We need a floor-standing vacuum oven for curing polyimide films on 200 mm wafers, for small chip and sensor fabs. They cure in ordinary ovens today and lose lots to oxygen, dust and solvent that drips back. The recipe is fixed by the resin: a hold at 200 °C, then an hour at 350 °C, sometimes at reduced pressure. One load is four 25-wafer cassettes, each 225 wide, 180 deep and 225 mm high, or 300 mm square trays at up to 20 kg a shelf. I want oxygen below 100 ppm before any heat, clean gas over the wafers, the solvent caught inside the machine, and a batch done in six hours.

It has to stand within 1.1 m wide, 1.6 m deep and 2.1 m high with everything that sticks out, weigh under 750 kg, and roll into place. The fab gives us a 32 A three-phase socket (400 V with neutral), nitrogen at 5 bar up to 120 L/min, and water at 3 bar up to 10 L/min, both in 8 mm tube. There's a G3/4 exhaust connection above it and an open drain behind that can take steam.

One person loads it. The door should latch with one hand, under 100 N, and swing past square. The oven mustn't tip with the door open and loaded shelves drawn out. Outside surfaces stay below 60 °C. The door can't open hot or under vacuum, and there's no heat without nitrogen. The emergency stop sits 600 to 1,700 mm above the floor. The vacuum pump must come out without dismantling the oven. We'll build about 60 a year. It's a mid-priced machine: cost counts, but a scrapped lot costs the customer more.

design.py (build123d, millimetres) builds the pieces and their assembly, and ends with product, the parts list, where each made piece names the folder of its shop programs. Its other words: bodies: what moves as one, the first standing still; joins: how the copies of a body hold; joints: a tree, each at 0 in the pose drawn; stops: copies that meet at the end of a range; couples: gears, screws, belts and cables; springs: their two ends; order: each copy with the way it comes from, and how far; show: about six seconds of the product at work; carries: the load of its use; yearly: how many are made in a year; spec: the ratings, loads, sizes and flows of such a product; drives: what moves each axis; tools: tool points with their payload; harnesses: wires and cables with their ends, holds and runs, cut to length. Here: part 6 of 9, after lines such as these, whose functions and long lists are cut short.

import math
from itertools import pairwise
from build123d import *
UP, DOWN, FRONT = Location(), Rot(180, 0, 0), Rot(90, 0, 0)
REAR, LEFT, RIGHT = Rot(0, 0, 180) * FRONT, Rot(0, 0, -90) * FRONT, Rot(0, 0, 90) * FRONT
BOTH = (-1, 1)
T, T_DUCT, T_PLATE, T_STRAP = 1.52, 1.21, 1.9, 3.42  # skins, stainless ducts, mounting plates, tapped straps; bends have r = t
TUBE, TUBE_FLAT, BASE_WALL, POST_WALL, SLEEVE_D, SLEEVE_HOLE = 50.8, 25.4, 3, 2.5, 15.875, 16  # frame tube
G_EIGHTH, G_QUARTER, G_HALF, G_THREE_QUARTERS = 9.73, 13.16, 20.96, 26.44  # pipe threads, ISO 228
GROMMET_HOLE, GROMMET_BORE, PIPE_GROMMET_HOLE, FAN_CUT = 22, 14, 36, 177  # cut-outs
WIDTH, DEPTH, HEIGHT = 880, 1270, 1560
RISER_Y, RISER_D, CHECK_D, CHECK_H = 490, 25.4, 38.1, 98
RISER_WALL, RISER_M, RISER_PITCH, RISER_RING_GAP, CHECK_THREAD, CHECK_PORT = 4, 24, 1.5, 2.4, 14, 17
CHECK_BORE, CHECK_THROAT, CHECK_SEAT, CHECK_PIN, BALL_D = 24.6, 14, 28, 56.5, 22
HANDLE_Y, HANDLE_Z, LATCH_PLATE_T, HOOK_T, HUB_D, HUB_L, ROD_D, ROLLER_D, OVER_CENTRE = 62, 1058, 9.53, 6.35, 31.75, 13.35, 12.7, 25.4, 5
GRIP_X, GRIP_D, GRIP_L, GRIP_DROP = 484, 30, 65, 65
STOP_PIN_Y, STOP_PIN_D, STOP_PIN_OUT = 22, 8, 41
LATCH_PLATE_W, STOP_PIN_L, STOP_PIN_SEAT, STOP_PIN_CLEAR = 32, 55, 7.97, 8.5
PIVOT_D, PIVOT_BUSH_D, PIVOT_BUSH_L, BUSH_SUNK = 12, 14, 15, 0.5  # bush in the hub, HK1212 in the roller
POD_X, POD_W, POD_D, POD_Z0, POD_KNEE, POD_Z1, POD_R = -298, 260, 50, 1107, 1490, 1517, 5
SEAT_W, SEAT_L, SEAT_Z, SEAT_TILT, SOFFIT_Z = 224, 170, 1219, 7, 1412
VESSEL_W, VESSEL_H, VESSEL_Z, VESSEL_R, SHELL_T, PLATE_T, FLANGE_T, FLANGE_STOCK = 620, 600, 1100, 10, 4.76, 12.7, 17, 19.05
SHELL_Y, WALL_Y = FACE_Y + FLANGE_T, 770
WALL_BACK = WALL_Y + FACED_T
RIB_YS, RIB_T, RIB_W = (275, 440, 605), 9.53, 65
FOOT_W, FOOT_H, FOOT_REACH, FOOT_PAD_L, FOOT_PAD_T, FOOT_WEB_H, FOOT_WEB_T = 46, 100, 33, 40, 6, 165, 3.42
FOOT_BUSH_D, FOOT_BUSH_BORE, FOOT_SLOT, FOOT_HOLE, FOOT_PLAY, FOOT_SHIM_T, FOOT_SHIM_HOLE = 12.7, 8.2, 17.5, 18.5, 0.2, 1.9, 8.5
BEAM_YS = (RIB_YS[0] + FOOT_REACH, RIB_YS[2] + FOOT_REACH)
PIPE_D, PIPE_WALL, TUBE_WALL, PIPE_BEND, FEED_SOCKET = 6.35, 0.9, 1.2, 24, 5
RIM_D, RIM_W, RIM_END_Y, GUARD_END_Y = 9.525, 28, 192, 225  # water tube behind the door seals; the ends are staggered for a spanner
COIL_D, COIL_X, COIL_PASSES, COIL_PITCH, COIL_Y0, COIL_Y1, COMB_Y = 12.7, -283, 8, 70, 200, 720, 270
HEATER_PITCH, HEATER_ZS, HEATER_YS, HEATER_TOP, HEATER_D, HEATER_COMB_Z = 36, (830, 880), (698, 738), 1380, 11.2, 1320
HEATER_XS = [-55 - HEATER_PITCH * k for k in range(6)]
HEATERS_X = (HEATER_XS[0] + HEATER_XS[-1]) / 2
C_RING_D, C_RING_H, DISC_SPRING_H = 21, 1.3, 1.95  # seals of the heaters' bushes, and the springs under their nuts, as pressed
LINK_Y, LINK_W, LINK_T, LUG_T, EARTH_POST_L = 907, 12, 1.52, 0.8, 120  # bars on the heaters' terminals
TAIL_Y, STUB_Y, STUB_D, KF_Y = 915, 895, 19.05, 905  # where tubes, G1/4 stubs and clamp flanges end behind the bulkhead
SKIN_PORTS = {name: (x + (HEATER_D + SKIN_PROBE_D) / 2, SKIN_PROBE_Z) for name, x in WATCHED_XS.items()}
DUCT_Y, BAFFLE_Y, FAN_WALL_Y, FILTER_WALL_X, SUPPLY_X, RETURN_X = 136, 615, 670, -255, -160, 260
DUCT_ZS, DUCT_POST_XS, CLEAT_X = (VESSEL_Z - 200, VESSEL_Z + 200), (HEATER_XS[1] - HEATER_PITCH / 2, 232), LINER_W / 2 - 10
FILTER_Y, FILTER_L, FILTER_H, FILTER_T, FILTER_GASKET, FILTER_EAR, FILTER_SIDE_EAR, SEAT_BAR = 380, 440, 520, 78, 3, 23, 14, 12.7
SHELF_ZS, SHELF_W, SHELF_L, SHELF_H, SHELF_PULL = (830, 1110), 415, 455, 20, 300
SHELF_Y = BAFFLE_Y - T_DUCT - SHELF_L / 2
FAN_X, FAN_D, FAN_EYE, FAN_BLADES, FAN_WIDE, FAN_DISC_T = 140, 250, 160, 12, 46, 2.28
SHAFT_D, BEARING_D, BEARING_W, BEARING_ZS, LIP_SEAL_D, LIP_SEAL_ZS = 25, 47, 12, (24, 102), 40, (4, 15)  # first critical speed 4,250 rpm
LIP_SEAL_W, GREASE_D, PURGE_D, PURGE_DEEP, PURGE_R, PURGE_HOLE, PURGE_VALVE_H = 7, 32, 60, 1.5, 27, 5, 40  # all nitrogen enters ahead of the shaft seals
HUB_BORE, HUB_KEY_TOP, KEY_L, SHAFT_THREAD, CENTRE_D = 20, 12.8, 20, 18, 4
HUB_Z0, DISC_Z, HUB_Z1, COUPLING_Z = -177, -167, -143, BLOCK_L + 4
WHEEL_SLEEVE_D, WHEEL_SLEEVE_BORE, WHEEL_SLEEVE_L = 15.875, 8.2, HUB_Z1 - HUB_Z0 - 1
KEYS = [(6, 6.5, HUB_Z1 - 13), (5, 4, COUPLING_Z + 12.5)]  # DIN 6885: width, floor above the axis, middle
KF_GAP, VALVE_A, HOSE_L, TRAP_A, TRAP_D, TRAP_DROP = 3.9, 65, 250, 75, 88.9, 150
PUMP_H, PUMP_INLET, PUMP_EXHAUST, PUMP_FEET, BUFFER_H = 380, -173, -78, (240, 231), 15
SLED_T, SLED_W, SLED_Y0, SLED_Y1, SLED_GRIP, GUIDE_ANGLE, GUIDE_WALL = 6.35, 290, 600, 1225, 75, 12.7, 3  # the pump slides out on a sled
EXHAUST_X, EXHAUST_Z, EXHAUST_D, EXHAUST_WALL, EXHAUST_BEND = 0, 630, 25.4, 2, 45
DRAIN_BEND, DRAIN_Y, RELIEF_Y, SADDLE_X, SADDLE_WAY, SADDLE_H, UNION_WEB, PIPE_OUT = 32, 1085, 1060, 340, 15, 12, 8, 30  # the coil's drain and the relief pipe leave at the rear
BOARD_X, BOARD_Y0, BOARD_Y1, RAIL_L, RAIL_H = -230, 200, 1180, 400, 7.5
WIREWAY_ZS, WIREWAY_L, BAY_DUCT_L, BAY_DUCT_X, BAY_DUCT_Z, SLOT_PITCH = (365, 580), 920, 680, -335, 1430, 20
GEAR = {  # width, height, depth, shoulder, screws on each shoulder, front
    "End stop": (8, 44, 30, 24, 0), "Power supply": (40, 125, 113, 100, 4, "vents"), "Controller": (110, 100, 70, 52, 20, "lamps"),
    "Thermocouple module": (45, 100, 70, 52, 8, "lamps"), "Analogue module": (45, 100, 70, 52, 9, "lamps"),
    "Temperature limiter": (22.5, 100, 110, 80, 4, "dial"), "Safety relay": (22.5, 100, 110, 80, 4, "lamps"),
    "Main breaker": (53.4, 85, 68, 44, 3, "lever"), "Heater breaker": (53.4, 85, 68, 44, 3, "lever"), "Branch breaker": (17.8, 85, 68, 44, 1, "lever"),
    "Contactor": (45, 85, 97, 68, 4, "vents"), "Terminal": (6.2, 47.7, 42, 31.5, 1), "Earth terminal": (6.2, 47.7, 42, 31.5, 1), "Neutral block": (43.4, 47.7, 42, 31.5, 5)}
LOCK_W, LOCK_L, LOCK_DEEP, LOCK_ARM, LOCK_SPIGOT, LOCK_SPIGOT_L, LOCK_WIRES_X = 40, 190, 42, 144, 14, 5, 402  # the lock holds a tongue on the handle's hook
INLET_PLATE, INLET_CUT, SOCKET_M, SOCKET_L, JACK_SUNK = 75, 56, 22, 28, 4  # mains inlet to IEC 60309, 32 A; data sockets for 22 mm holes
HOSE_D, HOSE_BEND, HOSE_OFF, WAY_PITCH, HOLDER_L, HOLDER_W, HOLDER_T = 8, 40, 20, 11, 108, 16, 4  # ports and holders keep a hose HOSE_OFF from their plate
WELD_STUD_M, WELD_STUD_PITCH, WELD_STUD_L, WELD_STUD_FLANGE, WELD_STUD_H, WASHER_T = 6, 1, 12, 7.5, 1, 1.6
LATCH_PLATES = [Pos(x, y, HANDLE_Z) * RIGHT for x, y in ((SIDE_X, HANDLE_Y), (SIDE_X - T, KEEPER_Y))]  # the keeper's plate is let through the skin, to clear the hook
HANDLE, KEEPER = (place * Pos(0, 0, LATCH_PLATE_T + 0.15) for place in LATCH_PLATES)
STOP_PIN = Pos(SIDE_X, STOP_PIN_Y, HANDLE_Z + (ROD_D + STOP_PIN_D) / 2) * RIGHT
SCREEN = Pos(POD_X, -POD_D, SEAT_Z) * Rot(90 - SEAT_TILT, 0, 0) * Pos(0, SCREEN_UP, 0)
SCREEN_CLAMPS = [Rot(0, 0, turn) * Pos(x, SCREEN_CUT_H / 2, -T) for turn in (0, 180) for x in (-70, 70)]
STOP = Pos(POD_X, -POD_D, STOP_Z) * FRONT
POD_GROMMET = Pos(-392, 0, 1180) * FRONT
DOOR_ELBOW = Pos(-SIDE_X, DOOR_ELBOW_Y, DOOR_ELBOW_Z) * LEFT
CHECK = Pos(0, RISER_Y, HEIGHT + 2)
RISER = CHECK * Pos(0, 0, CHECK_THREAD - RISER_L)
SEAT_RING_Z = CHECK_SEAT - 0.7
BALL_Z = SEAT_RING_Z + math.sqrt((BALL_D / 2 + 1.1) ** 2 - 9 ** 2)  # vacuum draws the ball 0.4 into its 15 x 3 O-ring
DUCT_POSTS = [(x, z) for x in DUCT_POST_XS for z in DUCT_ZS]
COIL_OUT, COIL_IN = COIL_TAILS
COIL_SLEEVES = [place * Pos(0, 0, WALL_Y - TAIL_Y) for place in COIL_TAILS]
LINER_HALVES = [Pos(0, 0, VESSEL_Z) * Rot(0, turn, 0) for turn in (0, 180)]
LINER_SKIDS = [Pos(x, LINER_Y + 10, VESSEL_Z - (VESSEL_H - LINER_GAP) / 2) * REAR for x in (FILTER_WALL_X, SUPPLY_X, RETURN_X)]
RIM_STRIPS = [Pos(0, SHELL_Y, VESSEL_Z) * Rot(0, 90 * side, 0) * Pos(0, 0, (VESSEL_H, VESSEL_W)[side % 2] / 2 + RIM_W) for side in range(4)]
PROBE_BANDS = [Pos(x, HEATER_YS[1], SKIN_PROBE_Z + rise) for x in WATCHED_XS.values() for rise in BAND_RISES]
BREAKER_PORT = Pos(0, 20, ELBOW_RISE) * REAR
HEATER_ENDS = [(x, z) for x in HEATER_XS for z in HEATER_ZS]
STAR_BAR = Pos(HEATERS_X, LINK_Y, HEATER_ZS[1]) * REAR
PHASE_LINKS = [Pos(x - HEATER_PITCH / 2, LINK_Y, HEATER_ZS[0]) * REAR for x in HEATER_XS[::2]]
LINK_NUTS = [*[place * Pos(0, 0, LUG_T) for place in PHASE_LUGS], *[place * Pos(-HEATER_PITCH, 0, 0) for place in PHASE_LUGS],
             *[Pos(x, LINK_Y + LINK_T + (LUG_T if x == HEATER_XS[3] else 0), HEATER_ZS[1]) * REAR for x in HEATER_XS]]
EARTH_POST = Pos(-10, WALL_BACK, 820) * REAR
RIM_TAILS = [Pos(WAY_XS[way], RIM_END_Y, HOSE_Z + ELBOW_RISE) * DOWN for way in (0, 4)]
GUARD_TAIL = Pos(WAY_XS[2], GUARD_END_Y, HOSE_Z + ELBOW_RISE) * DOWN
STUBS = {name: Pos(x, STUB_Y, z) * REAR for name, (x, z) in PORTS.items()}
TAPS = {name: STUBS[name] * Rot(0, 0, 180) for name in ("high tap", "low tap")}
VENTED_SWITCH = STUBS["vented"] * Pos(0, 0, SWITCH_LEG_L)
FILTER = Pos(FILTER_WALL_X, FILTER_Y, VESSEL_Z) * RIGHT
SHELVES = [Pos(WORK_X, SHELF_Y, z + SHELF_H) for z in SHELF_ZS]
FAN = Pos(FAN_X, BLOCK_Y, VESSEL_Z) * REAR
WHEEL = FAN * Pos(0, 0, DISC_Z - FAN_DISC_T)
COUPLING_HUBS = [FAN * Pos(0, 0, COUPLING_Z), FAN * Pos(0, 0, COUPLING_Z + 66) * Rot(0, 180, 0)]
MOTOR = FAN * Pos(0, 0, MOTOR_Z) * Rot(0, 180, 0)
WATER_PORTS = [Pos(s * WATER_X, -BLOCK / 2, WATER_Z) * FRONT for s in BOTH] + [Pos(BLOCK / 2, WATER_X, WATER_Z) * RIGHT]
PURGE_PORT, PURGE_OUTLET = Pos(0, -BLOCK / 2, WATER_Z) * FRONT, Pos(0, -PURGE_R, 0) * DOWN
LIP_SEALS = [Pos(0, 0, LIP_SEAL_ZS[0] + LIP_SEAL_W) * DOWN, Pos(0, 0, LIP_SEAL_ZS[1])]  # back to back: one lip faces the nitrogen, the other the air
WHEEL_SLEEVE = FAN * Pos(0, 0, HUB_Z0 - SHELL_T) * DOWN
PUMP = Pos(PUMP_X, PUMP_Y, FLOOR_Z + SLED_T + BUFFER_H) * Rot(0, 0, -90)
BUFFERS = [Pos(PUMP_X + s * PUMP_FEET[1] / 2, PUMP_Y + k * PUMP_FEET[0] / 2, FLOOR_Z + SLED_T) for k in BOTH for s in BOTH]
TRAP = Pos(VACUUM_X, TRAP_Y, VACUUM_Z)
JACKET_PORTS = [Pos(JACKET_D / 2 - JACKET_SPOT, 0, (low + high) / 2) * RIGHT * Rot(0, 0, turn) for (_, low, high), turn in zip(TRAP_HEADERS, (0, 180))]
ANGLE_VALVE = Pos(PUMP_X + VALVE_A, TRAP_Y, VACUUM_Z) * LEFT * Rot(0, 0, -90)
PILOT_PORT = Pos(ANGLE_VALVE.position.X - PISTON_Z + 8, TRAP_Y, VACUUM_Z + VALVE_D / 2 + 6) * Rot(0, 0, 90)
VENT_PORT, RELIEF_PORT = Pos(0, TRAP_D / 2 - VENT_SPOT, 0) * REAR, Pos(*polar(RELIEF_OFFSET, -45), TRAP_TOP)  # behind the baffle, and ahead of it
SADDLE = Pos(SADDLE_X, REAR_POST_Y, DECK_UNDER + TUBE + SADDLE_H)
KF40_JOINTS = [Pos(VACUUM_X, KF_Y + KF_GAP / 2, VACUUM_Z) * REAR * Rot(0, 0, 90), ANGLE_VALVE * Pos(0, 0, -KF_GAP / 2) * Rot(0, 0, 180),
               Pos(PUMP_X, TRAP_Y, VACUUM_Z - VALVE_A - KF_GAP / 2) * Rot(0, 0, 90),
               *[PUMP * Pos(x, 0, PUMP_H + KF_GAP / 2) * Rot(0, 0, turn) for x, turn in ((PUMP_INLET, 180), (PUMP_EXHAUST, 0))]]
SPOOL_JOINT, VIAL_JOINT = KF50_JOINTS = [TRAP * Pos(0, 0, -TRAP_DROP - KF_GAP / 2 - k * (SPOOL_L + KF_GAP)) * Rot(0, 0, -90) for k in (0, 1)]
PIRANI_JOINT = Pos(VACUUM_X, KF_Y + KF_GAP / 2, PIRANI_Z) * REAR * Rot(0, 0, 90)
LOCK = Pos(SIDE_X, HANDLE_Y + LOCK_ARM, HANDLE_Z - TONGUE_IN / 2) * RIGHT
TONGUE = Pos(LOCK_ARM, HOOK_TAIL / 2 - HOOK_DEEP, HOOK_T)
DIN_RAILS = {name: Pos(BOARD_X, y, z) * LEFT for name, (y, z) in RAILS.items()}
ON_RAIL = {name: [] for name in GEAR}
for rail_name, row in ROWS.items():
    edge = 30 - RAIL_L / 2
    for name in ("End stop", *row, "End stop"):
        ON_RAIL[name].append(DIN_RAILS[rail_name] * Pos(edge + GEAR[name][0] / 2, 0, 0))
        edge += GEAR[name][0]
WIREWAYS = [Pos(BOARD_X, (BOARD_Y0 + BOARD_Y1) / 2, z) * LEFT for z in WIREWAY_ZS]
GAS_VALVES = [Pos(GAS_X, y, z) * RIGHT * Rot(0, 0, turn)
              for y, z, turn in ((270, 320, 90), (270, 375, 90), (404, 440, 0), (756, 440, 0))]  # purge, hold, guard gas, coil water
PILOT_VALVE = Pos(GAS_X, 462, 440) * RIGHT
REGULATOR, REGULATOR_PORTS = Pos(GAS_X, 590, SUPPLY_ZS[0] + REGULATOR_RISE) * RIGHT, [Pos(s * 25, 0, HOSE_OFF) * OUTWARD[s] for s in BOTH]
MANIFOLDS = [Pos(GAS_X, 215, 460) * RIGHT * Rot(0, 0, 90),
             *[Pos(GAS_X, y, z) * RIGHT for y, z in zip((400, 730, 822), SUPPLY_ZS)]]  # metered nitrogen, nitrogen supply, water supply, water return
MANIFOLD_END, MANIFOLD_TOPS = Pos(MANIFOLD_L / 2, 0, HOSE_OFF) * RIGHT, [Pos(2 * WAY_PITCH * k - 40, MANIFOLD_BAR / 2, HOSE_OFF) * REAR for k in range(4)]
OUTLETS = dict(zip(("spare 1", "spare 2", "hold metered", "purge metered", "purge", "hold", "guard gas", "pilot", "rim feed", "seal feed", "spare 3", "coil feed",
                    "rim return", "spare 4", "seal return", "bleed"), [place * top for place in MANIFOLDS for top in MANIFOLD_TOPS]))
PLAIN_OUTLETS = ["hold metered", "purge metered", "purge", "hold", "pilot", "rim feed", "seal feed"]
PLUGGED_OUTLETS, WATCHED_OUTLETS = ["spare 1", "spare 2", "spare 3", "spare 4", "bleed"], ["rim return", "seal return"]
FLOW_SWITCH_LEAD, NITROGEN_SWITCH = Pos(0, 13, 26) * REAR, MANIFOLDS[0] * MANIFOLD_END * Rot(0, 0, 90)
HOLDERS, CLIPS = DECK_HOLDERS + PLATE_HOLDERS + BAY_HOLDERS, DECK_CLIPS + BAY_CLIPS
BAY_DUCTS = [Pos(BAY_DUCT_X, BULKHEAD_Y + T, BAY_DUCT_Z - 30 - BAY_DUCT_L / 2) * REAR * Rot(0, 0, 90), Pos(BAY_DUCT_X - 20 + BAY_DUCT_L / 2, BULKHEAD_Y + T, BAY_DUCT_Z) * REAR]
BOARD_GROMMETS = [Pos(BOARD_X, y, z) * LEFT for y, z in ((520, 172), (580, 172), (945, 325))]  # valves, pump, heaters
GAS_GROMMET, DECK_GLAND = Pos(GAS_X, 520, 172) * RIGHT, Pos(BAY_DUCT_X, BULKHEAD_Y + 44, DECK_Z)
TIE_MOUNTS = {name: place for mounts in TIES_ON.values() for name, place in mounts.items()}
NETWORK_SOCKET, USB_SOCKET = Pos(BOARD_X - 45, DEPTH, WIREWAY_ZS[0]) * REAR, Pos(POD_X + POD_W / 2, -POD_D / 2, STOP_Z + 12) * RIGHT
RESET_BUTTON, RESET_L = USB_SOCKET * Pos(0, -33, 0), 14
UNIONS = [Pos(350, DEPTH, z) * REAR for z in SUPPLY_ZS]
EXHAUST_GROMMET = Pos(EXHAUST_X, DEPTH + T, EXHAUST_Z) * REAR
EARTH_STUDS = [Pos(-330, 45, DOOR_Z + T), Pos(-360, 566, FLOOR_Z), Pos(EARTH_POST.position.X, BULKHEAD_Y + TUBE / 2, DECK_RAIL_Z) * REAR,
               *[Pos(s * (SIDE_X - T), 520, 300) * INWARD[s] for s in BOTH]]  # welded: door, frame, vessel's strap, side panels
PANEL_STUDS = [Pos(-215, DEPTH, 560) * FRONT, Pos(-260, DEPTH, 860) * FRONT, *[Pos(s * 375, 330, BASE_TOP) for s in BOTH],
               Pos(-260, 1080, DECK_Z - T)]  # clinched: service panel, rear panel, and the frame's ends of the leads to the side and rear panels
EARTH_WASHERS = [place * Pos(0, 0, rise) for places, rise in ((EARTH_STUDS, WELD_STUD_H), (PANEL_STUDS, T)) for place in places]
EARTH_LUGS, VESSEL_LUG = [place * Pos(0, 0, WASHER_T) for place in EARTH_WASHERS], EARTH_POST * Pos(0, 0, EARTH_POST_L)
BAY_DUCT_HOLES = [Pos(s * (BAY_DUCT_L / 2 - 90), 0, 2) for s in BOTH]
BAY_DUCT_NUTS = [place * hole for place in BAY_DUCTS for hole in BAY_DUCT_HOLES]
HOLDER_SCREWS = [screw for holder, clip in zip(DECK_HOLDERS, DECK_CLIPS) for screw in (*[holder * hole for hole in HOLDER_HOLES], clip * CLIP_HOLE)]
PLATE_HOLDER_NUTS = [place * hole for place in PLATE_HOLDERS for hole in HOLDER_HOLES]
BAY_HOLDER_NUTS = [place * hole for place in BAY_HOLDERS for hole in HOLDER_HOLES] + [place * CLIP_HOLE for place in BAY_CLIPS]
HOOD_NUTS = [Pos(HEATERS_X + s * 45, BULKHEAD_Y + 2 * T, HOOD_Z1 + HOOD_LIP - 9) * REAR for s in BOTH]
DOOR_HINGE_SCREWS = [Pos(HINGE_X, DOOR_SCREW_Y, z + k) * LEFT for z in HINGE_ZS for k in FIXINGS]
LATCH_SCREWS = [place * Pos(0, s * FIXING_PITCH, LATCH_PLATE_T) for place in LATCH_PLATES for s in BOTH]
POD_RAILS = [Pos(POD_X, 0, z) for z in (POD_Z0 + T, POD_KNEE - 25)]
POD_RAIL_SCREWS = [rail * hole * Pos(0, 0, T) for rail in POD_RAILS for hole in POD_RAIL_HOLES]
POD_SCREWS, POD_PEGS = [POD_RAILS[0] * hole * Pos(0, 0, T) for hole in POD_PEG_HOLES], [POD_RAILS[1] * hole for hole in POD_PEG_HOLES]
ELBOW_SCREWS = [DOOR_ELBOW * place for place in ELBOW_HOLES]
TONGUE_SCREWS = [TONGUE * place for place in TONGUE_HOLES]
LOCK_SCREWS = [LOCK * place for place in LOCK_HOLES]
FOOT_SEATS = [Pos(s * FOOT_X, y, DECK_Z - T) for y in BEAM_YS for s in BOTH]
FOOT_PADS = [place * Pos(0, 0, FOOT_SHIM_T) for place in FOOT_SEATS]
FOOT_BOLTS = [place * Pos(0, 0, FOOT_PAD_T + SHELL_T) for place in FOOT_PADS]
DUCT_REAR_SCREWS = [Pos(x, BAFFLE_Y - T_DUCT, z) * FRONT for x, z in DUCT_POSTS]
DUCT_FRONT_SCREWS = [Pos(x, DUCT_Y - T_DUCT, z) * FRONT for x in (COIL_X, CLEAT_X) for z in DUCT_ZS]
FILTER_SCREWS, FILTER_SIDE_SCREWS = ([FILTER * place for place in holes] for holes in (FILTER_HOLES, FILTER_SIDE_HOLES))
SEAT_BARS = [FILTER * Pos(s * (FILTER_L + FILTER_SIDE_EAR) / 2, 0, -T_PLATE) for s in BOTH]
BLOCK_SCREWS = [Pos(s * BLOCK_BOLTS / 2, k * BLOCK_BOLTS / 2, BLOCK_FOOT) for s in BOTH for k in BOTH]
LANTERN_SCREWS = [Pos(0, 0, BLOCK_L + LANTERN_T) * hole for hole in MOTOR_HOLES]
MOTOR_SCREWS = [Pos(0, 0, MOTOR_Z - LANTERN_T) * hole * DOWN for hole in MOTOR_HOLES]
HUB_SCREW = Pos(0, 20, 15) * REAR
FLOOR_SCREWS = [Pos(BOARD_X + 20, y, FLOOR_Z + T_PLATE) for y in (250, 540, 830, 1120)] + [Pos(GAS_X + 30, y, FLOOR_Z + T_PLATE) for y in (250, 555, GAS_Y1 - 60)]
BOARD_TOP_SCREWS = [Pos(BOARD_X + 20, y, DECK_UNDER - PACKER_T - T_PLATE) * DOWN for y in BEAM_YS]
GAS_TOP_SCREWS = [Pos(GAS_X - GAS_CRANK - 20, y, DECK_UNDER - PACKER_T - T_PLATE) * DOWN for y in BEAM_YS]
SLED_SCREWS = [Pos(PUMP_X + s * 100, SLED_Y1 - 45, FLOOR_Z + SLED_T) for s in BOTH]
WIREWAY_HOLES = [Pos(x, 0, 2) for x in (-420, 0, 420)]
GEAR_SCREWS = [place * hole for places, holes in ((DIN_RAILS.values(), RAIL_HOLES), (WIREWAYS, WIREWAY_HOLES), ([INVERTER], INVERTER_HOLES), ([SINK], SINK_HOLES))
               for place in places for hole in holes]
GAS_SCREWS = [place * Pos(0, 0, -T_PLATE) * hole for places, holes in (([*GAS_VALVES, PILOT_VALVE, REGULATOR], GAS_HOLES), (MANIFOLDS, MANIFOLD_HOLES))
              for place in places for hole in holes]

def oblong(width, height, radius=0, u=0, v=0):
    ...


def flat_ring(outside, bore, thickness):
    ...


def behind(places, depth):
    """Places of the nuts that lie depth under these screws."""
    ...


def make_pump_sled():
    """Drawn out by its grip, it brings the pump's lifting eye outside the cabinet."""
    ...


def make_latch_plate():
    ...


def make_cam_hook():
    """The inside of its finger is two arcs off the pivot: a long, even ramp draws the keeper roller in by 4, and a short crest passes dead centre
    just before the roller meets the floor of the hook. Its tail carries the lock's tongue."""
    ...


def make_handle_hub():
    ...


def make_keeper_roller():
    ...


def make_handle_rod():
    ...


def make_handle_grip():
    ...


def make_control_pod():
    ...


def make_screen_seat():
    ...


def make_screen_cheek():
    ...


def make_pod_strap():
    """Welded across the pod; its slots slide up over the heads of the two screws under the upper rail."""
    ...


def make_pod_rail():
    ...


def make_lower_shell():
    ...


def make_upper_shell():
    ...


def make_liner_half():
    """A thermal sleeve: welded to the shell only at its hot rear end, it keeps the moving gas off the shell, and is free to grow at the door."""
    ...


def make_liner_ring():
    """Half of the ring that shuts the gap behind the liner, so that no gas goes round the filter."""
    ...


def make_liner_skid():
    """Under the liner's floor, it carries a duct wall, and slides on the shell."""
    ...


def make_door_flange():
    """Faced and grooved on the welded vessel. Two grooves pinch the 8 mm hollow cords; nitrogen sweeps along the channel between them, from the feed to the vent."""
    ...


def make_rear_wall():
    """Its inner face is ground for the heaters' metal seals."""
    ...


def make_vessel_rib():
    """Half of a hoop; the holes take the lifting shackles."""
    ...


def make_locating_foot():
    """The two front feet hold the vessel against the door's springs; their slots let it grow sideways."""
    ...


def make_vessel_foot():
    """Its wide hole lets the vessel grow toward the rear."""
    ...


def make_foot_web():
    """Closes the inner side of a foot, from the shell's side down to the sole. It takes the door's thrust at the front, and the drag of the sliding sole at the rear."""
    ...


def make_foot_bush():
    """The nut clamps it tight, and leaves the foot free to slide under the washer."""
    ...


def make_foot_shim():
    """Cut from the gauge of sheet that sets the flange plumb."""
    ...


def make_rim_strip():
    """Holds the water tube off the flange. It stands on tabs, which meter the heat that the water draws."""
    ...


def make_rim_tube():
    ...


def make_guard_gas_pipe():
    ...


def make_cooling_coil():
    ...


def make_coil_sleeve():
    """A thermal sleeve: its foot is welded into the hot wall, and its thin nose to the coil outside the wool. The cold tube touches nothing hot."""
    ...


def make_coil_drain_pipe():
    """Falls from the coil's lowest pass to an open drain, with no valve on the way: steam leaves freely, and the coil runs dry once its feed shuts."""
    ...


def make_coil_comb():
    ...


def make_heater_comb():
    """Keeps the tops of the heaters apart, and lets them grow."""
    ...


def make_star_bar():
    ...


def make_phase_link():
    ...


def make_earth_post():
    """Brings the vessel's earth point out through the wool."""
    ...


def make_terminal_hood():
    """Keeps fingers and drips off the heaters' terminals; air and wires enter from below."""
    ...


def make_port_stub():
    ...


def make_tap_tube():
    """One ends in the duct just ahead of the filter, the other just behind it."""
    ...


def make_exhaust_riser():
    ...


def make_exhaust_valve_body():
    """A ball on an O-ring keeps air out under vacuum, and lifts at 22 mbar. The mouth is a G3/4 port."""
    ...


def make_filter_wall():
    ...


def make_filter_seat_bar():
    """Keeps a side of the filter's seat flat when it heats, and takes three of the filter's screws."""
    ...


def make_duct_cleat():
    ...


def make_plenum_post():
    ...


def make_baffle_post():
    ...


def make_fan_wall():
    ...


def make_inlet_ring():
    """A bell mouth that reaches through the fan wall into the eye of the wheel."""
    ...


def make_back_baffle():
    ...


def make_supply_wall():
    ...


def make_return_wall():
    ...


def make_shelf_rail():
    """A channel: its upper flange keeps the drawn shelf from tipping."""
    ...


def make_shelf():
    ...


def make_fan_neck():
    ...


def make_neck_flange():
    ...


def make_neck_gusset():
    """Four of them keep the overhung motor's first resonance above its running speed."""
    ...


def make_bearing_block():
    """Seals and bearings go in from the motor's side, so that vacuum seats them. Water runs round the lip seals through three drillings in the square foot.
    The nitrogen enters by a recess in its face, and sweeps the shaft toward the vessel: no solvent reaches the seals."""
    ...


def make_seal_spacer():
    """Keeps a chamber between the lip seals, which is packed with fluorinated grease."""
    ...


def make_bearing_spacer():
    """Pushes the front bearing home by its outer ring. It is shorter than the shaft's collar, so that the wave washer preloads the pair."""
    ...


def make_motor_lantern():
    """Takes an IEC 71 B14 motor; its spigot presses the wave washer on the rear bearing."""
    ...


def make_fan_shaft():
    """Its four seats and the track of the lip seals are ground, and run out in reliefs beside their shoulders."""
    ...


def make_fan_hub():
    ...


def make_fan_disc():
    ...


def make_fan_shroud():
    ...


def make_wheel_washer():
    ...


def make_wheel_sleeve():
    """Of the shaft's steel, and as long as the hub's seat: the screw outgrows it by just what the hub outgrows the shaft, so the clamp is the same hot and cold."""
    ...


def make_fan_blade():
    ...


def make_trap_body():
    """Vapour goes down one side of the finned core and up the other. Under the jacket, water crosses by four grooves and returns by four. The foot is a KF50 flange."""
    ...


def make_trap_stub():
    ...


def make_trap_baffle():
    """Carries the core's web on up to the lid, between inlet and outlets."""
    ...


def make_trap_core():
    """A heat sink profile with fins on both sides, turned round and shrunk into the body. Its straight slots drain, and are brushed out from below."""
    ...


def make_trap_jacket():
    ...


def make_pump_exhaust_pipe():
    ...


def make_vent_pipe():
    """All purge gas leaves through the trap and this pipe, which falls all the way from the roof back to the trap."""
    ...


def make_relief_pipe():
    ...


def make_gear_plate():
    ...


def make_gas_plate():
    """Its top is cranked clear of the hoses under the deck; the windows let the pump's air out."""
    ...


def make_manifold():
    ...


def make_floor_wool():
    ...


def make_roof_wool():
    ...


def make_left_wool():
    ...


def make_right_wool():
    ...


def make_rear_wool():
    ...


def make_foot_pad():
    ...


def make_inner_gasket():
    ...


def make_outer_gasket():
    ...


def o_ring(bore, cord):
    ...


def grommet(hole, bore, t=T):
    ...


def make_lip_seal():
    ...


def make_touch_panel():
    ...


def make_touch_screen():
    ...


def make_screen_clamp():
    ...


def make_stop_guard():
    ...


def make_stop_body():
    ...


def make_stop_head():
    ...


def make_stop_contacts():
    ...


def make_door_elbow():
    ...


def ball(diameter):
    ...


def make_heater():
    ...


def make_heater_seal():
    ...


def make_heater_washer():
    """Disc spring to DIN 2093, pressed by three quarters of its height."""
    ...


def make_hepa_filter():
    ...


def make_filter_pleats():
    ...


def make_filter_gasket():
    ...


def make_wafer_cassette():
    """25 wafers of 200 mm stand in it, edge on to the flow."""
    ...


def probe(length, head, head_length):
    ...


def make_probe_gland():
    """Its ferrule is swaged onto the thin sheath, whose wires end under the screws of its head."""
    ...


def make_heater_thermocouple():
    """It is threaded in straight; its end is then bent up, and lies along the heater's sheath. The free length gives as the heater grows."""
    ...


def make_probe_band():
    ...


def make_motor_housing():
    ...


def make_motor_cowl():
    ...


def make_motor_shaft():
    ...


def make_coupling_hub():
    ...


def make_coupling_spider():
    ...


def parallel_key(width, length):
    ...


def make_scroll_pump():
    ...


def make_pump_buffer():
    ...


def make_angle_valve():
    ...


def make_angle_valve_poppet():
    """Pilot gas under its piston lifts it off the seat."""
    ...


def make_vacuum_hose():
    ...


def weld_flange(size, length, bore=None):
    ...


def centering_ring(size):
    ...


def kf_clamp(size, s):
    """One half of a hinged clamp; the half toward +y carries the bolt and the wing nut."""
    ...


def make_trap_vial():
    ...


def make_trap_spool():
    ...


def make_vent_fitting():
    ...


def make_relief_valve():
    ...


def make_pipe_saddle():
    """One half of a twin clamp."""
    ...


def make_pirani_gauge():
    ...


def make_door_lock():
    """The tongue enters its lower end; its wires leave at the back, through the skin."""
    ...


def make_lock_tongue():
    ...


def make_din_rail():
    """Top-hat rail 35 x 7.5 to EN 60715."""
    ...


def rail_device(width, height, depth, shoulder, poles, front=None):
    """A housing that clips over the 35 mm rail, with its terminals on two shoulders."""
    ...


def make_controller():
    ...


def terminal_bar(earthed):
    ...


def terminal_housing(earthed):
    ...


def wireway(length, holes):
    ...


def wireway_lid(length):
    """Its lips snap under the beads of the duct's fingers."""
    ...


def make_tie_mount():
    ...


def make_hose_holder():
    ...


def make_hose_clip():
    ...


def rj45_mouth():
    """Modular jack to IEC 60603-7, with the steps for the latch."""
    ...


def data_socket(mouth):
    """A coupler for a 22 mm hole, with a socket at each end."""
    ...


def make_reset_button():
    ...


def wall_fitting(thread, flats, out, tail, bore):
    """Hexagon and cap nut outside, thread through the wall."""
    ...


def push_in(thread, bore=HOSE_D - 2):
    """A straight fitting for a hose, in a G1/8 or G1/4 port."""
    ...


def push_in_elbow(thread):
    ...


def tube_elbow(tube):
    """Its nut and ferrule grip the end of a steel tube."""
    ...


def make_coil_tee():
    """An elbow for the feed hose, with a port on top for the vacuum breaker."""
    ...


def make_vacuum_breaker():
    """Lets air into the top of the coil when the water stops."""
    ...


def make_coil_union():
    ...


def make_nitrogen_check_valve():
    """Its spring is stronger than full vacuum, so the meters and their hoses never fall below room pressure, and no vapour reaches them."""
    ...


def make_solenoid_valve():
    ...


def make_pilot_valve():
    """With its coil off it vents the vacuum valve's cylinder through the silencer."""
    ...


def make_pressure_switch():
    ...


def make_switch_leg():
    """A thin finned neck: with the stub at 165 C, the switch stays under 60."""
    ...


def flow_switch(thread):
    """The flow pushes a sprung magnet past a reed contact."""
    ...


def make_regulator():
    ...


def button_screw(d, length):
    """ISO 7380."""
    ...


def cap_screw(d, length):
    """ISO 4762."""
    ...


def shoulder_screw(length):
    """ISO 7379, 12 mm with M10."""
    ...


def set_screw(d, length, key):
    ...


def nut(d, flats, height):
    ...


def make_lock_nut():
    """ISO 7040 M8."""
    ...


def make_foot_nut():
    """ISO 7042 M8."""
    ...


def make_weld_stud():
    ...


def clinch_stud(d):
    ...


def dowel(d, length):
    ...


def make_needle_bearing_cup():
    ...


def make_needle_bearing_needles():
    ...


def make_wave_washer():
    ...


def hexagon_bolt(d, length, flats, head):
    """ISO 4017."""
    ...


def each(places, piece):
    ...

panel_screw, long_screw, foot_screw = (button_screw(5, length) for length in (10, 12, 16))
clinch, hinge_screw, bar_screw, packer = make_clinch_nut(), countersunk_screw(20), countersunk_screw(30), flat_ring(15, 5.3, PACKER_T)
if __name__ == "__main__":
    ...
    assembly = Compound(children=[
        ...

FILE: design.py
        *each(DOOR_HINGE_SCREWS, bar_screw),  # Door hinge screw
        *each(LATCH_PLATES, make_latch_plate()),  # Latch plate
        *each(LATCH_SCREWS, bar_screw),  # Latch screw
        *each([place * Pos(0, 0, LATCH_PLATE_T) for place in LATCH_PLATES], shoulder_screw(20)),  # Latch pivot
        HANDLE * make_cam_hook(),  # Cam hook-1
        HANDLE * Pos(0, 0, HOOK_T) * make_handle_hub(),  # Handle hub-1

        HANDLE * Pos(0, 0, BUSH_SUNK) * flat_ring(PIVOT_BUSH_D, PIVOT_D + 0.02, PIVOT_BUSH_L),  # Handle bush-1
        HANDLE * make_handle_rod(),  # Handle rod-1
        Pos(GRIP_X, HANDLE_Y, HANDLE_Z - GRIP_DROP) * DOWN * make_handle_grip(),  # Handle grip-1
        STOP_PIN * Pos(0, 0, STOP_PIN_OUT - STOP_PIN_L) * dowel(STOP_PIN_D, STOP_PIN_L),  # Handle stop-1
        KEEPER * make_keeper_roller(),  # Keeper roller-1
        KEEPER * Pos(0, 0, BUSH_SUNK) * make_needle_bearing_cup(),  # Roller bearing cup-1
        KEEPER * Pos(0, 0, BUSH_SUNK) * make_needle_bearing_needles(),  # Roller bearing needles-1
        HANDLE * TONGUE * make_lock_tongue(),  # Lock tongue-1
        *each([HANDLE * place for place in TONGUE_SCREWS], panel_screw),  # Tongue screw
        LOCK * make_door_lock(),  # Door lock-1
        *each(LOCK_SCREWS, cap_screw(5, 50)),  # Lock screw
        *each(behind(LOCK_SCREWS, LOCK_DEEP + T), clinch),  # Skin nut
        *each(EARTH_STUDS, make_weld_stud()),  # Earth stud
        *each(PANEL_STUDS, clinch_stud(6)),  # Panel earth stud
        *each(EARTH_WASHERS, flat_ring(12, 6.4, WASHER_T)),  # Earth washer
        *each([place * Pos(0, 0, LUG_T) for place in EARTH_LUGS], nut(6, 10, 5.2)),  # Earth nut
        DOOR_ELBOW * make_door_elbow(),  # Door elbow-1
        *each(ELBOW_SCREWS, panel_screw),  # Elbow screw
        *each(behind(ELBOW_SCREWS, 5 + T), clinch),  # Elbow nut

        Location() * make_control_pod(),  # Control pod-1
        Location() * make_screen_seat(),  # Screen seat-1
        *each([Pos(POD_X + s * (SEAT_W + T) / 2, -POD_D, 0) for s in BOTH], make_screen_cheek()),  # Screen cheek
        POD_RAILS[1] * Pos(0, 0, -1 - T_STRAP) * make_pod_strap(),  # Pod strap-1
        *each(POD_RAILS, make_pod_rail()),  # Pod rail
        *each(POD_RAIL_SCREWS, panel_screw),  # Pod rail screw
        *each(POD_PEGS, cap_screw(5, 10)),  # Pod peg screw
        *each(POD_SCREWS, panel_screw),  # Pod screw
        POD_GROMMET * grommet(GROMMET_HOLE, GROMMET_BORE),  # Pod grommet-1
        SCREEN * make_touch_panel(),  # Touch panel-1
        SCREEN * make_touch_screen(),  # Touch screen-1
        *each([SCREEN * place for place in SCREEN_CLAMPS], make_screen_clamp()),  # Screen clamp
        STOP * make_stop_guard(),  # Stop guard-1
        STOP * make_stop_body(),  # Stop body-1
        STOP * make_stop_head(),  # Stop head-1
        *each(behind([STOP], T), flat_ring(29, 22, 6)),  # Stop ring
        STOP * make_stop_contacts(),  # Stop contacts-1
        USB_SOCKET * data_socket(oblong(12.5, 5.1)),  # USB socket-1
        NETWORK_SOCKET * data_socket(rj45_mouth()),  # Network socket-1
        RESET_BUTTON * make_reset_button(),  # Reset button-1
        *each(behind([USB_SOCKET, NETWORK_SOCKET, RESET_BUTTON], T), flat_ring(29, SOCKET_M, 6)),  # Socket ring

        Location() * make_lower_shell(),  # Lower shell-1
        Location() * make_upper_shell(),  # Upper shell-1
        *each(LINER_HALVES, make_liner_half()),  # Liner half
        *each(LINER_HALVES, make_liner_ring()),  # Liner ring
        *each(LINER_SKIDS, make_liner_skid()),  # Liner skid
        Location() * make_door_flange(),  # Door flange-1
        Location() * make_rear_wall(),  # Rear wall-1
        *each([Pos(0, y, VESSEL_Z) * Rot(0, turn, 0) for turn in (180, 0) for y in RIB_YS], make_vessel_rib()),  # Vessel rib
        *each([place * Pos(0, 0, -SHELL_T) for place in FOOT_BOLTS[:2]], make_locating_foot()),  # Locating foot
        *each([place * Pos(-s * (FOOT_W + FOOT_WEB_T) / 2, 0, -SHELL_T) for place, s in zip(FOOT_BOLTS, BOTH * len(BEAM_YS))], make_foot_web()),  # Foot web
        *each([place * Pos(0, 0, -SHELL_T) for place in FOOT_BOLTS[2:]], make_vessel_foot()),  # Vessel foot
        *each(FOOT_SEATS, make_foot_shim()),  # Foot shim
        *each(FOOT_PADS, make_foot_bush()),  # Foot bush
        *each(FOOT_PADS, make_foot_pad()),  # Foot pad
        *each([place * Pos(0, 0, FOOT_PLAY) for place in FOOT_BOLTS], flat_ring(23, 8.4, 4)),  # Foot washer
        *each(behind(FOOT_SEATS, TUBE_FLAT), cap_screw(8, 55)),  # Foot bolt
        *each([place * Pos(0, 0, FOOT_PLAY + 4) for place in FOOT_BOLTS], make_foot_nut()),  # Foot nut
        Location() * make_inner_gasket(),  # Inner gasket-1
        Location() * make_outer_gasket(),  # Outer gasket-1
        *each(RIM_STRIPS, make_rim_strip()),  # Rim strip
        Location() * make_rim_tube(),  # Rim tube-1
        Location() * make_guard_gas_pipe(),  # Guard gas pipe-1
        Pos(COIL_X, 0, 0) * make_cooling_coil(),  # Cooling coil-1
        *each(COIL_SLEEVES, make_coil_sleeve()),  # Coil sleeve
        COIL_IN * make_coil_tee(),  # Coil tee-1
        COIL_IN * BREAKER_PORT * make_vacuum_breaker(),  # Vacuum breaker-1
        COIL_OUT * make_coil_union(),  # Coil union-1
        Location() * make_coil_drain_pipe(),  # Coil drain pipe-1
        *each(RIM_TAILS, tube_elbow(RIM_D)),  # Rim reducer
        GUARD_TAIL * tube_elbow(PIPE_D),  # Guard gas elbow-1
        Pos(COIL_X, COMB_Y, 0) * make_coil_comb(),  # Coil comb-1
        *each(STUBS.values(), make_port_stub()),  # Port stub
        *each([STUBS[name] * Pos(0, 0, WALL_Y + 10 - STUB_Y) * DOWN for name in TAPS], make_tap_tube()),  # Tap tube
        *each(TAPS.values(), push_in_elbow(G_QUARTER)),  # Stub fitting
        FAN * PURGE_PORT * make_nitrogen_check_valve(),  # Nitrogen check valve-1
        STUBS["filter"] * probe(320, 12, 30),  # Filter thermocouple-1
        *each([STUBS[name] for name in ("control", "work limit")], probe(320, 12, 30)),  # Work thermocouple
        *each([STUBS[name] for name in SKIN_PORTS], make_probe_gland()),  # Probe gland
        *each([STUBS[name] for name in SKIN_PORTS], make_heater_thermocouple()),  # Heater thermocouple
        *each(PROBE_BANDS, make_probe_band()),  # Probe band
        STUBS["oxygen"] * probe(150, 22, 50),  # Oxygen sensor-1
        RISER * make_exhaust_riser(),  # Exhaust riser-1
        Pos(0, RISER_Y, HEIGHT) * grommet(PIPE_GROMMET_HOLE, RISER_D),  # Roof grommet-1
        CHECK * make_exhaust_valve_body(),  # Exhaust valve body-1
        CHECK * Pos(0, 0, CHECK_THREAD + RISER_RING_GAP / 2) * o_ring(16, 3),  # Riser ring-1
        CHECK * Pos(0, 0, SEAT_RING_Z) * o_ring(15, 3),  # Seat ring-1
        CHECK * Pos(0, 0, BALL_Z) * ball(BALL_D),  # Check ball-1
        CHECK * Pos(-18, 0, CHECK_PIN) * RIGHT * dowel(3, 36),  # Check pin-1
        *each([Pos(x, 0, 0) for x in HEATER_XS], make_heater()),  # Heater
        *each([Pos(x, WALL_Y, z) * FRONT for x, z in HEATER_ENDS], make_heater_seal()),  # Heater seal
        *each([Pos(x, WALL_BACK, z) * REAR for x, z in HEATER_ENDS], make_heater_washer()),  # Heater washer
        *each([Pos(x, WALL_BACK + DISC_SPRING_H, z) * REAR for x, z in HEATER_ENDS], nut(16, 24, 8)),  # Heater nut
        Pos(0, 0, HEATER_COMB_Z) * make_heater_comb(),  # Heater comb-1
        STAR_BAR * make_star_bar(),  # Star bar-1
        *each(PHASE_LINKS, make_phase_link()),  # Phase link
        *each(LINK_NUTS, nut(4, 7, 3.2)),  # Link nut
        Pos(HEATERS_X, 0, 0) * make_terminal_hood(),  # Terminal hood-1
        *each([place * Pos(0, 0, -2 * T) for place in HOOD_NUTS], clinch_stud(5)),  # Hood stud
        *each(HOOD_NUTS, nut(5, 8, 4.7)),  # Hood nut
        EARTH_POST * make_earth_post(),  # Earth post-1
        VESSEL_LUG * Pos(0, 0, LUG_T) * button_screw(6, 10),  # Earth screw-1
        Location() * make_filter_wall(),  # Filter wall-1
        FILTER * make_filter_gasket(),  # Filter gasket-1
        FILTER * make_hepa_filter(),  # HEPA filter-1
        FILTER * make_filter_pleats(),  # Filter pleats-1
        *each(SEAT_BARS, make_filter_seat_bar()),  # Filter seat bar
        *each(FILTER_SCREWS, long_screw),  # Filter screw
        *each(FILTER_SIDE_SCREWS, foot_screw),  # Filter side screw
        *each(behind(FILTER_SCREWS, FILTER_GASKET + 2 + T_PLATE), clinch),  # Filter nut
        *each([Pos(CLEAT_X, DUCT_Y, z) for z in DUCT_ZS], make_duct_cleat()),  # Duct cleat
        *each([Pos(x, WALL_Y, z) * FRONT for x, z in DUCT_POSTS], make_plenum_post()),  # Plenum post
        *each([Pos(x, FAN_WALL_Y - T_DUCT, z) * FRONT for x, z in DUCT_POSTS], make_baffle_post()),  # Baffle post
        Location() * make_fan_wall(),  # Fan wall-1
        Pos(FAN_X, FAN_WALL_Y - T_DUCT, VESSEL_Z) * REAR * make_inlet_ring(),  # Inlet ring-1
        Location() * make_back_baffle(),  # Back baffle-1
        Location() * make_supply_wall(),  # Supply wall-1
        Location() * make_return_wall(),  # Return wall-1
        *each(DUCT_REAR_SCREWS + DUCT_FRONT_SCREWS, panel_screw),  # Duct screw
        *each(behind(DUCT_FRONT_SCREWS[:2], T_DUCT + T_PLATE), clinch),  # Duct nut
        *each([Pos(x, SHELF_Y, z) * Rot(0, 0, turn) for x, turn in ((SUPPLY_X, 0), (RETURN_X, 180)) for z in SHELF_ZS], make_shelf_rail()),  # Shelf rail
        *each(SHELVES, make_shelf()),  # Shelf
        *each([place * Pos(0, -100, 0) for place in SHELVES], make_wafer_cassette()),  # Wafer cassette
        Location() * make_floor_wool(),  # Floor wool-1
        Location() * make_roof_wool(),  # Roof wool-1
        Location() * make_left_wool(),  # Left wool-1
        Location() * make_right_wool(),  # Right wool-1
        Location() * make_rear_wool(),  # Rear wool-1

        FAN * make_fan_neck(),  # Fan neck-1
        FAN * make_neck_flange(),  # Neck flange-1
        *each([FAN * Rot(0, 0, 45 + 90 * k) for k in range(4)], make_neck_gusset()),  # Neck gusset
        FAN * make_bearing_block(),  # Bearing block-1
        FAN * Pos(0, 0, 1.15) * o_ring(66, 3),  # Block ring-1
        *each([FAN * place for place in BLOCK_SCREWS], cap_screw(6, 40)),  # Block screw
        *each([FAN * place for place in WATER_PORTS[:2]], push_in(G_EIGHTH)),  # Block fitting
        FAN * WATER_PORTS[2] * set_screw(G_EIGHTH, 8, 5),  # Block plug-1
        *each([FAN * place for place in LIP_SEALS], make_lip_seal()),  # Lip seal
        FAN * Pos(0, 0, LIP_SEAL_ZS[0] + LIP_SEAL_W) * make_seal_spacer(),  # Seal spacer-1
        *each([FAN * Pos(0, 0, z) for z in BEARING_ZS], flat_ring(32, SHAFT_D, BEARING_W)),  # Bearing inner ring
        *each([FAN * Pos(0, 0, z) for z in BEARING_ZS], flat_ring(BEARING_D, 32.6, BEARING_W)),  # Bearing outer ring
        FAN * Pos(0, 0, BEARING_ZS[0] + BEARING_W) * make_bearing_spacer(),  # Bearing spacer-1
        FAN * Pos(0, 0, BEARING_ZS[1] + BEARING_W) * make_wave_washer(),  # Wave washer-1
        FAN * make_fan_shaft(),  # Fan shaft-1
        FAN * make_fan_hub(),  # Fan hub-1
        WHEEL * make_fan_disc(),  # Fan disc-1
        *each([WHEEL * Rot(0, 0, 360 / FAN_BLADES * k) for k in range(FAN_BLADES)], make_fan_blade()),  # Fan blade
        WHEEL * Pos(0, 0, -FAN_WIDE - T) * make_fan_shroud(),  # Fan shroud-1
        FAN * Pos(0, *KEYS[0][1:]) * parallel_key(KEYS[0][0], KEY_L),  # Wheel key-1
        FAN * Pos(0, 0, HUB_Z0) * DOWN * make_wheel_washer(),  # Wheel washer-1
        WHEEL_SLEEVE * make_wheel_sleeve(),  # Wheel sleeve-1
        WHEEL_SLEEVE * Pos(0, 0, WHEEL_SLEEVE_L) * flat_ring(13.5, 8.7, 2),  # Wheel lock washer-1
        WHEEL_SLEEVE * Pos(0, 0, WHEEL_SLEEVE_L + 2) * cap_screw(8, 55),  # Wheel screw-1
        FAN * Pos(0, *KEYS[1][1:]) * parallel_key(KEYS[1][0], KEY_L),  # Coupling key-1
        *each(COUPLING_HUBS, make_coupling_hub()),  # Coupling hub
        COUPLING_HUBS[0] * make_coupling_spider(),  # Coupling spider-1
        *each([place * HUB_SCREW * Pos(0, 0, -1) for place in COUPLING_HUBS], set_screw(5, 10, 2.5)),  # Coupling screw
        FAN * make_motor_lantern(),  # Motor lantern-1
        *each([FAN * place for place in LANTERN_SCREWS], cap_screw(6, 20)),  # Lantern screw
        MOTOR * make_motor_housing(),  # Motor housing-1
        MOTOR * make_motor_cowl(),  # Motor cowl-1
        MOTOR * make_motor_shaft(),  # Motor shaft-1
        *each([FAN * place for place in MOTOR_SCREWS], hexagon_bolt(6, 16, 10, 4)),  # Motor screw

        KF40_JOINTS[0] * Pos(0, 0, -KF_GAP / 2) * weld_flange(40, KF_Y - WALL_Y),  # Vacuum port-1
        PIRANI_JOINT * Pos(0, 0, -KF_GAP / 2) * weld_flange(16, KF_Y - WALL_Y),  # Pirani port-1
        PIRANI_JOINT * centering_ring(16),  # KF16 ring-1
        PIRANI_JOINT * kf_clamp(16, 1),  # KF16 clamp-1
        PIRANI_JOINT * kf_clamp(16, -1),  # KF16 clamp jaw-1
        PIRANI_JOINT * Pos(0, 0, KF_GAP / 2) * make_pirani_gauge(),  # Pirani gauge-1
        *each(KF40_JOINTS, centering_ring(40)),  # KF40 ring
        *each(KF40_JOINTS, kf_clamp(40, 1)),  # KF40 clamp
        *each(KF40_JOINTS, kf_clamp(40, -1)),  # KF40 clamp jaw
        TRAP * make_trap_body(),  # Trap body-1
        *each([TRAP * way * Pos(0, 0, TRAP_A) for way in (FRONT, LEFT)], make_trap_stub()),  # Trap stub
        TRAP * Rot(0, 0, 45) * make_trap_baffle(),  # Trap baffle-1
        TRAP * Rot(0, 0, 45) * make_trap_core(),  # Trap core-1
        TRAP * make_trap_jacket(),  # Trap jacket-1
        *each([TRAP * place for place in JACKET_PORTS], push_in_elbow(G_EIGHTH)),  # Jacket fitting
        TRAP * RELIEF_PORT * make_relief_valve(),  # Relief valve-1
        Location() * make_relief_pipe(),  # Relief pipe-1
        TRAP * VENT_PORT * make_vent_fitting(),  # Vent fitting-1
        Location() * make_vent_pipe(),  # Vent pipe-1
        *each([SADDLE * DOWN, SADDLE], make_pipe_saddle()),  # Pipe saddle
        SADDLE * Pos(0, 0, SADDLE_H) * cap_screw(5, 35),  # Saddle screw-1
        *each(KF50_JOINTS, centering_ring(50)),  # KF50 ring
        *each(KF50_JOINTS, kf_clamp(50, 1)),  # KF50 clamp
        *each(KF50_JOINTS, kf_clamp(50, -1)),  # KF50 clamp jaw
        SPOOL_JOINT * Pos(0, 0, -KF_GAP / 2) * make_trap_spool(),  # Trap spool-1
        VIAL_JOINT * Pos(0, 0, -KF_GAP / 2) * make_trap_vial(),  # Trap vial-1
        ANGLE_VALVE * make_angle_valve(),  # Angle valve-1
        ANGLE_VALVE * make_angle_valve_poppet(),  # Angle valve poppet-1
        PILOT_PORT * push_in_elbow(G_EIGHTH),  # Pilot fitting-1
        KF40_JOINTS[3] * Pos(0, 0, KF_GAP / 2) * make_vacuum_hose(),  # Vacuum hose-1
        PUMP * make_scroll_pump(),  # Scroll pump-1

        *each(BUFFERS, make_pump_buffer()),  # Pump buffer
        Location() * make_pump_sled(),  # Pump sled-1
        *each(SLED_SCREWS, long_screw),  # Sled screw
        *each(behind(SLED_SCREWS, SLED_T + T), clinch),  # Sled nut
        *each([place * Pos(0, 0, BUFFER_H + 20) for place in BUFFERS], make_lock_nut()),  # Pump nut
        KF40_JOINTS[4] * Pos(0, 0, KF_GAP / 2) * DOWN * weld_flange(40, 20, EXHAUST_D + 0.1),  # Exhaust flange-1
        Location() * make_pump_exhaust_pipe(),  # Pump exhaust pipe-1
        EXHAUST_GROMMET * grommet(PIPE_GROMMET_HOLE, EXHAUST_D),  # Exhaust grommet-1

        Location() * make_gas_plate(),  # Gas plate-1
        *each(GAS_VALVES, make_solenoid_valve()),  # Solenoid valve
        PILOT_VALVE * make_pilot_valve(),  # Pilot valve-1
        REGULATOR * make_regulator(),  # Nitrogen regulator-1
        *each(MANIFOLDS, make_manifold()),  # Manifold
        *each([place * MANIFOLD_END for place in MANIFOLDS[1:]], push_in(G_QUARTER)),  # Manifold end fitting
        *each([OUTLETS[name] for name in PLAIN_OUTLETS], push_in(G_EIGHTH)),  # Manifold fitting
        *each([OUTLETS[name] for name in PLUGGED_OUTLETS], set_screw(G_EIGHTH, 8, 5)),  # Manifold plug
        OUTLETS["guard gas"] * push_in(G_EIGHTH, 0.2),  # Guard gas orifice-1
        OUTLETS["coil feed"] * push_in(G_EIGHTH, 1.6),  # Coil orifice-1
        STUBS["vented"] * make_switch_leg(),  # Cooling leg-1
        VENTED_SWITCH * make_pressure_switch(),  # Vented switch-1
        NITROGEN_SWITCH * flow_switch(G_QUARTER),  # Nitrogen flow switch-1
        *each([OUTLETS[name] for name in WATCHED_OUTLETS], flow_switch(G_EIGHTH)),  # Flow switch
        *each(TIE_MOUNTS.values(), make_tie_mount()),  # Tie mount
        *each(HOLDERS, make_hose_holder()),  # Hose holder
        *each(CLIPS, make_hose_clip()),  # Hose clip
        *each(HOLDER_SCREWS, foot_screw),  # Holder screw
        *each([place * Pos(0, 0, -HOLDER_T - T_PLATE) for place in PLATE_HOLDER_NUTS], clinch_stud(5)),  # Plate holder stud
        *each(PLATE_HOLDER_NUTS, nut(5, 8, 4.7)),  # Plate holder nut
        *each([place * Pos(0, 0, -HOLDER_T - T) for place in BAY_HOLDER_NUTS], clinch_stud(5)),  # Bay holder stud
        *each(BAY_HOLDER_NUTS, nut(5, 8, 4.7)),  # Bay holder nut
        GAS_GROMMET * grommet(GROMMET_HOLE, GROMMET_BORE, T_PLATE),  # Gas plate grommet-1
        *each(GAS_TOP_SCREWS, foot_screw),  # Gas top screw
        *each(GAS_SCREWS, panel_screw),  # Gas plate screw
        *each(UNIONS, wall_fitting(16, 22, 26, 22, 8)),  # Bulkhead union
        *each(behind(UNIONS, T), nut(16, 24, 8)),  # Union nut

        Location() * make_gear_plate(),  # Gear plate-1
        *each(FLOOR_SCREWS, panel_screw),  # Floor screw
        *each(BOARD_TOP_SCREWS, foot_screw),  # Gear plate screw
        *each(behind(BOARD_TOP_SCREWS + GAS_TOP_SCREWS, T_PLATE), packer),  # Plate packer
        *each(GEAR_SCREWS, panel_screw),  # Gear screw
        *each([Pos(BOARD_X + T_PLATE, place.position.Y, place.position.Z) * RIGHT for place in GEAR_SCREWS], clinch),  # Gear nut
        *each(DIN_RAILS.values(), make_din_rail()),  # Top-hat rail
        *each(WIREWAYS, wireway(WIREWAY_L, WIREWAY_HOLES)),  # Wiring duct
        *each(WIREWAYS, wireway_lid(WIREWAY_L)),  # Wiring duct lid
        *each(BAY_DUCTS, wireway(BAY_DUCT_L, BAY_DUCT_HOLES)),  # Bay duct
        *each(BAY_DUCTS, wireway_lid(BAY_DUCT_L)),  # Bay duct lid
        *each([place * Pos(0, 0, -2 - T) for place in BAY_DUCT_NUTS], clinch_stud(5)),  # Bay duct stud
        *each(BAY_DUCT_NUTS, nut(5, 8, 4.7)),  # Bay duct nut
        *each(BOARD_GROMMETS, grommet(GROMMET_HOLE, GROMMET_BORE, T_PLATE)),  # Gear plate grommet
        *each(ON_RAIL["End stop"], rail_device(*GEAR["End stop"])),  # End stop
        *each(ON_RAIL["Power supply"], rail_device(*GEAR["Power supply"])),  # Power supply
        *each(ON_RAIL["Controller"], make_controller()),  # Controller
        *each(ON_RAIL["Thermocouple module"], rail_device(*GEAR["Thermocouple module"])),  # Thermocouple module
        *each(ON_RAIL["Analogue module"], rail_device(*GEAR["Analogue module"])),  # Analogue module
        *each(ON_RAIL["Temperature limiter"], rail_device(*GEAR["Temperature limiter"])),  # Temperature limiter
        *each(ON_RAIL["Safety relay"], rail_device(*GEAR["Safety relay"])),  # Safety relay
        *each(ON_RAIL["Main breaker"], rail_device(*GEAR["Main breaker"])),  # Main breaker
        *each(ON_RAIL["Heater breaker"], rail_device(*GEAR["Heater breaker"])),  # Heater breaker
        *each(ON_RAIL["Branch breaker"], rail_device(*GEAR["Branch breaker"])),  # Branch breaker
        *each(ON_RAIL["Contactor"], rail_device(*GEAR["Contactor"])),  # Contactor
        *each(ON_RAIL["Neutral block"], rail_device(*GEAR["Neutral block"])),  # Neutral block
        *each(ON_RAIL["Terminal"], terminal_housing(False)),  # Terminal
        *each(ON_RAIL["Terminal"], terminal_bar(False)),  # Terminal bar
        *each(ON_RAIL["Earth terminal"], terminal_housing(True)),  # Earth terminal
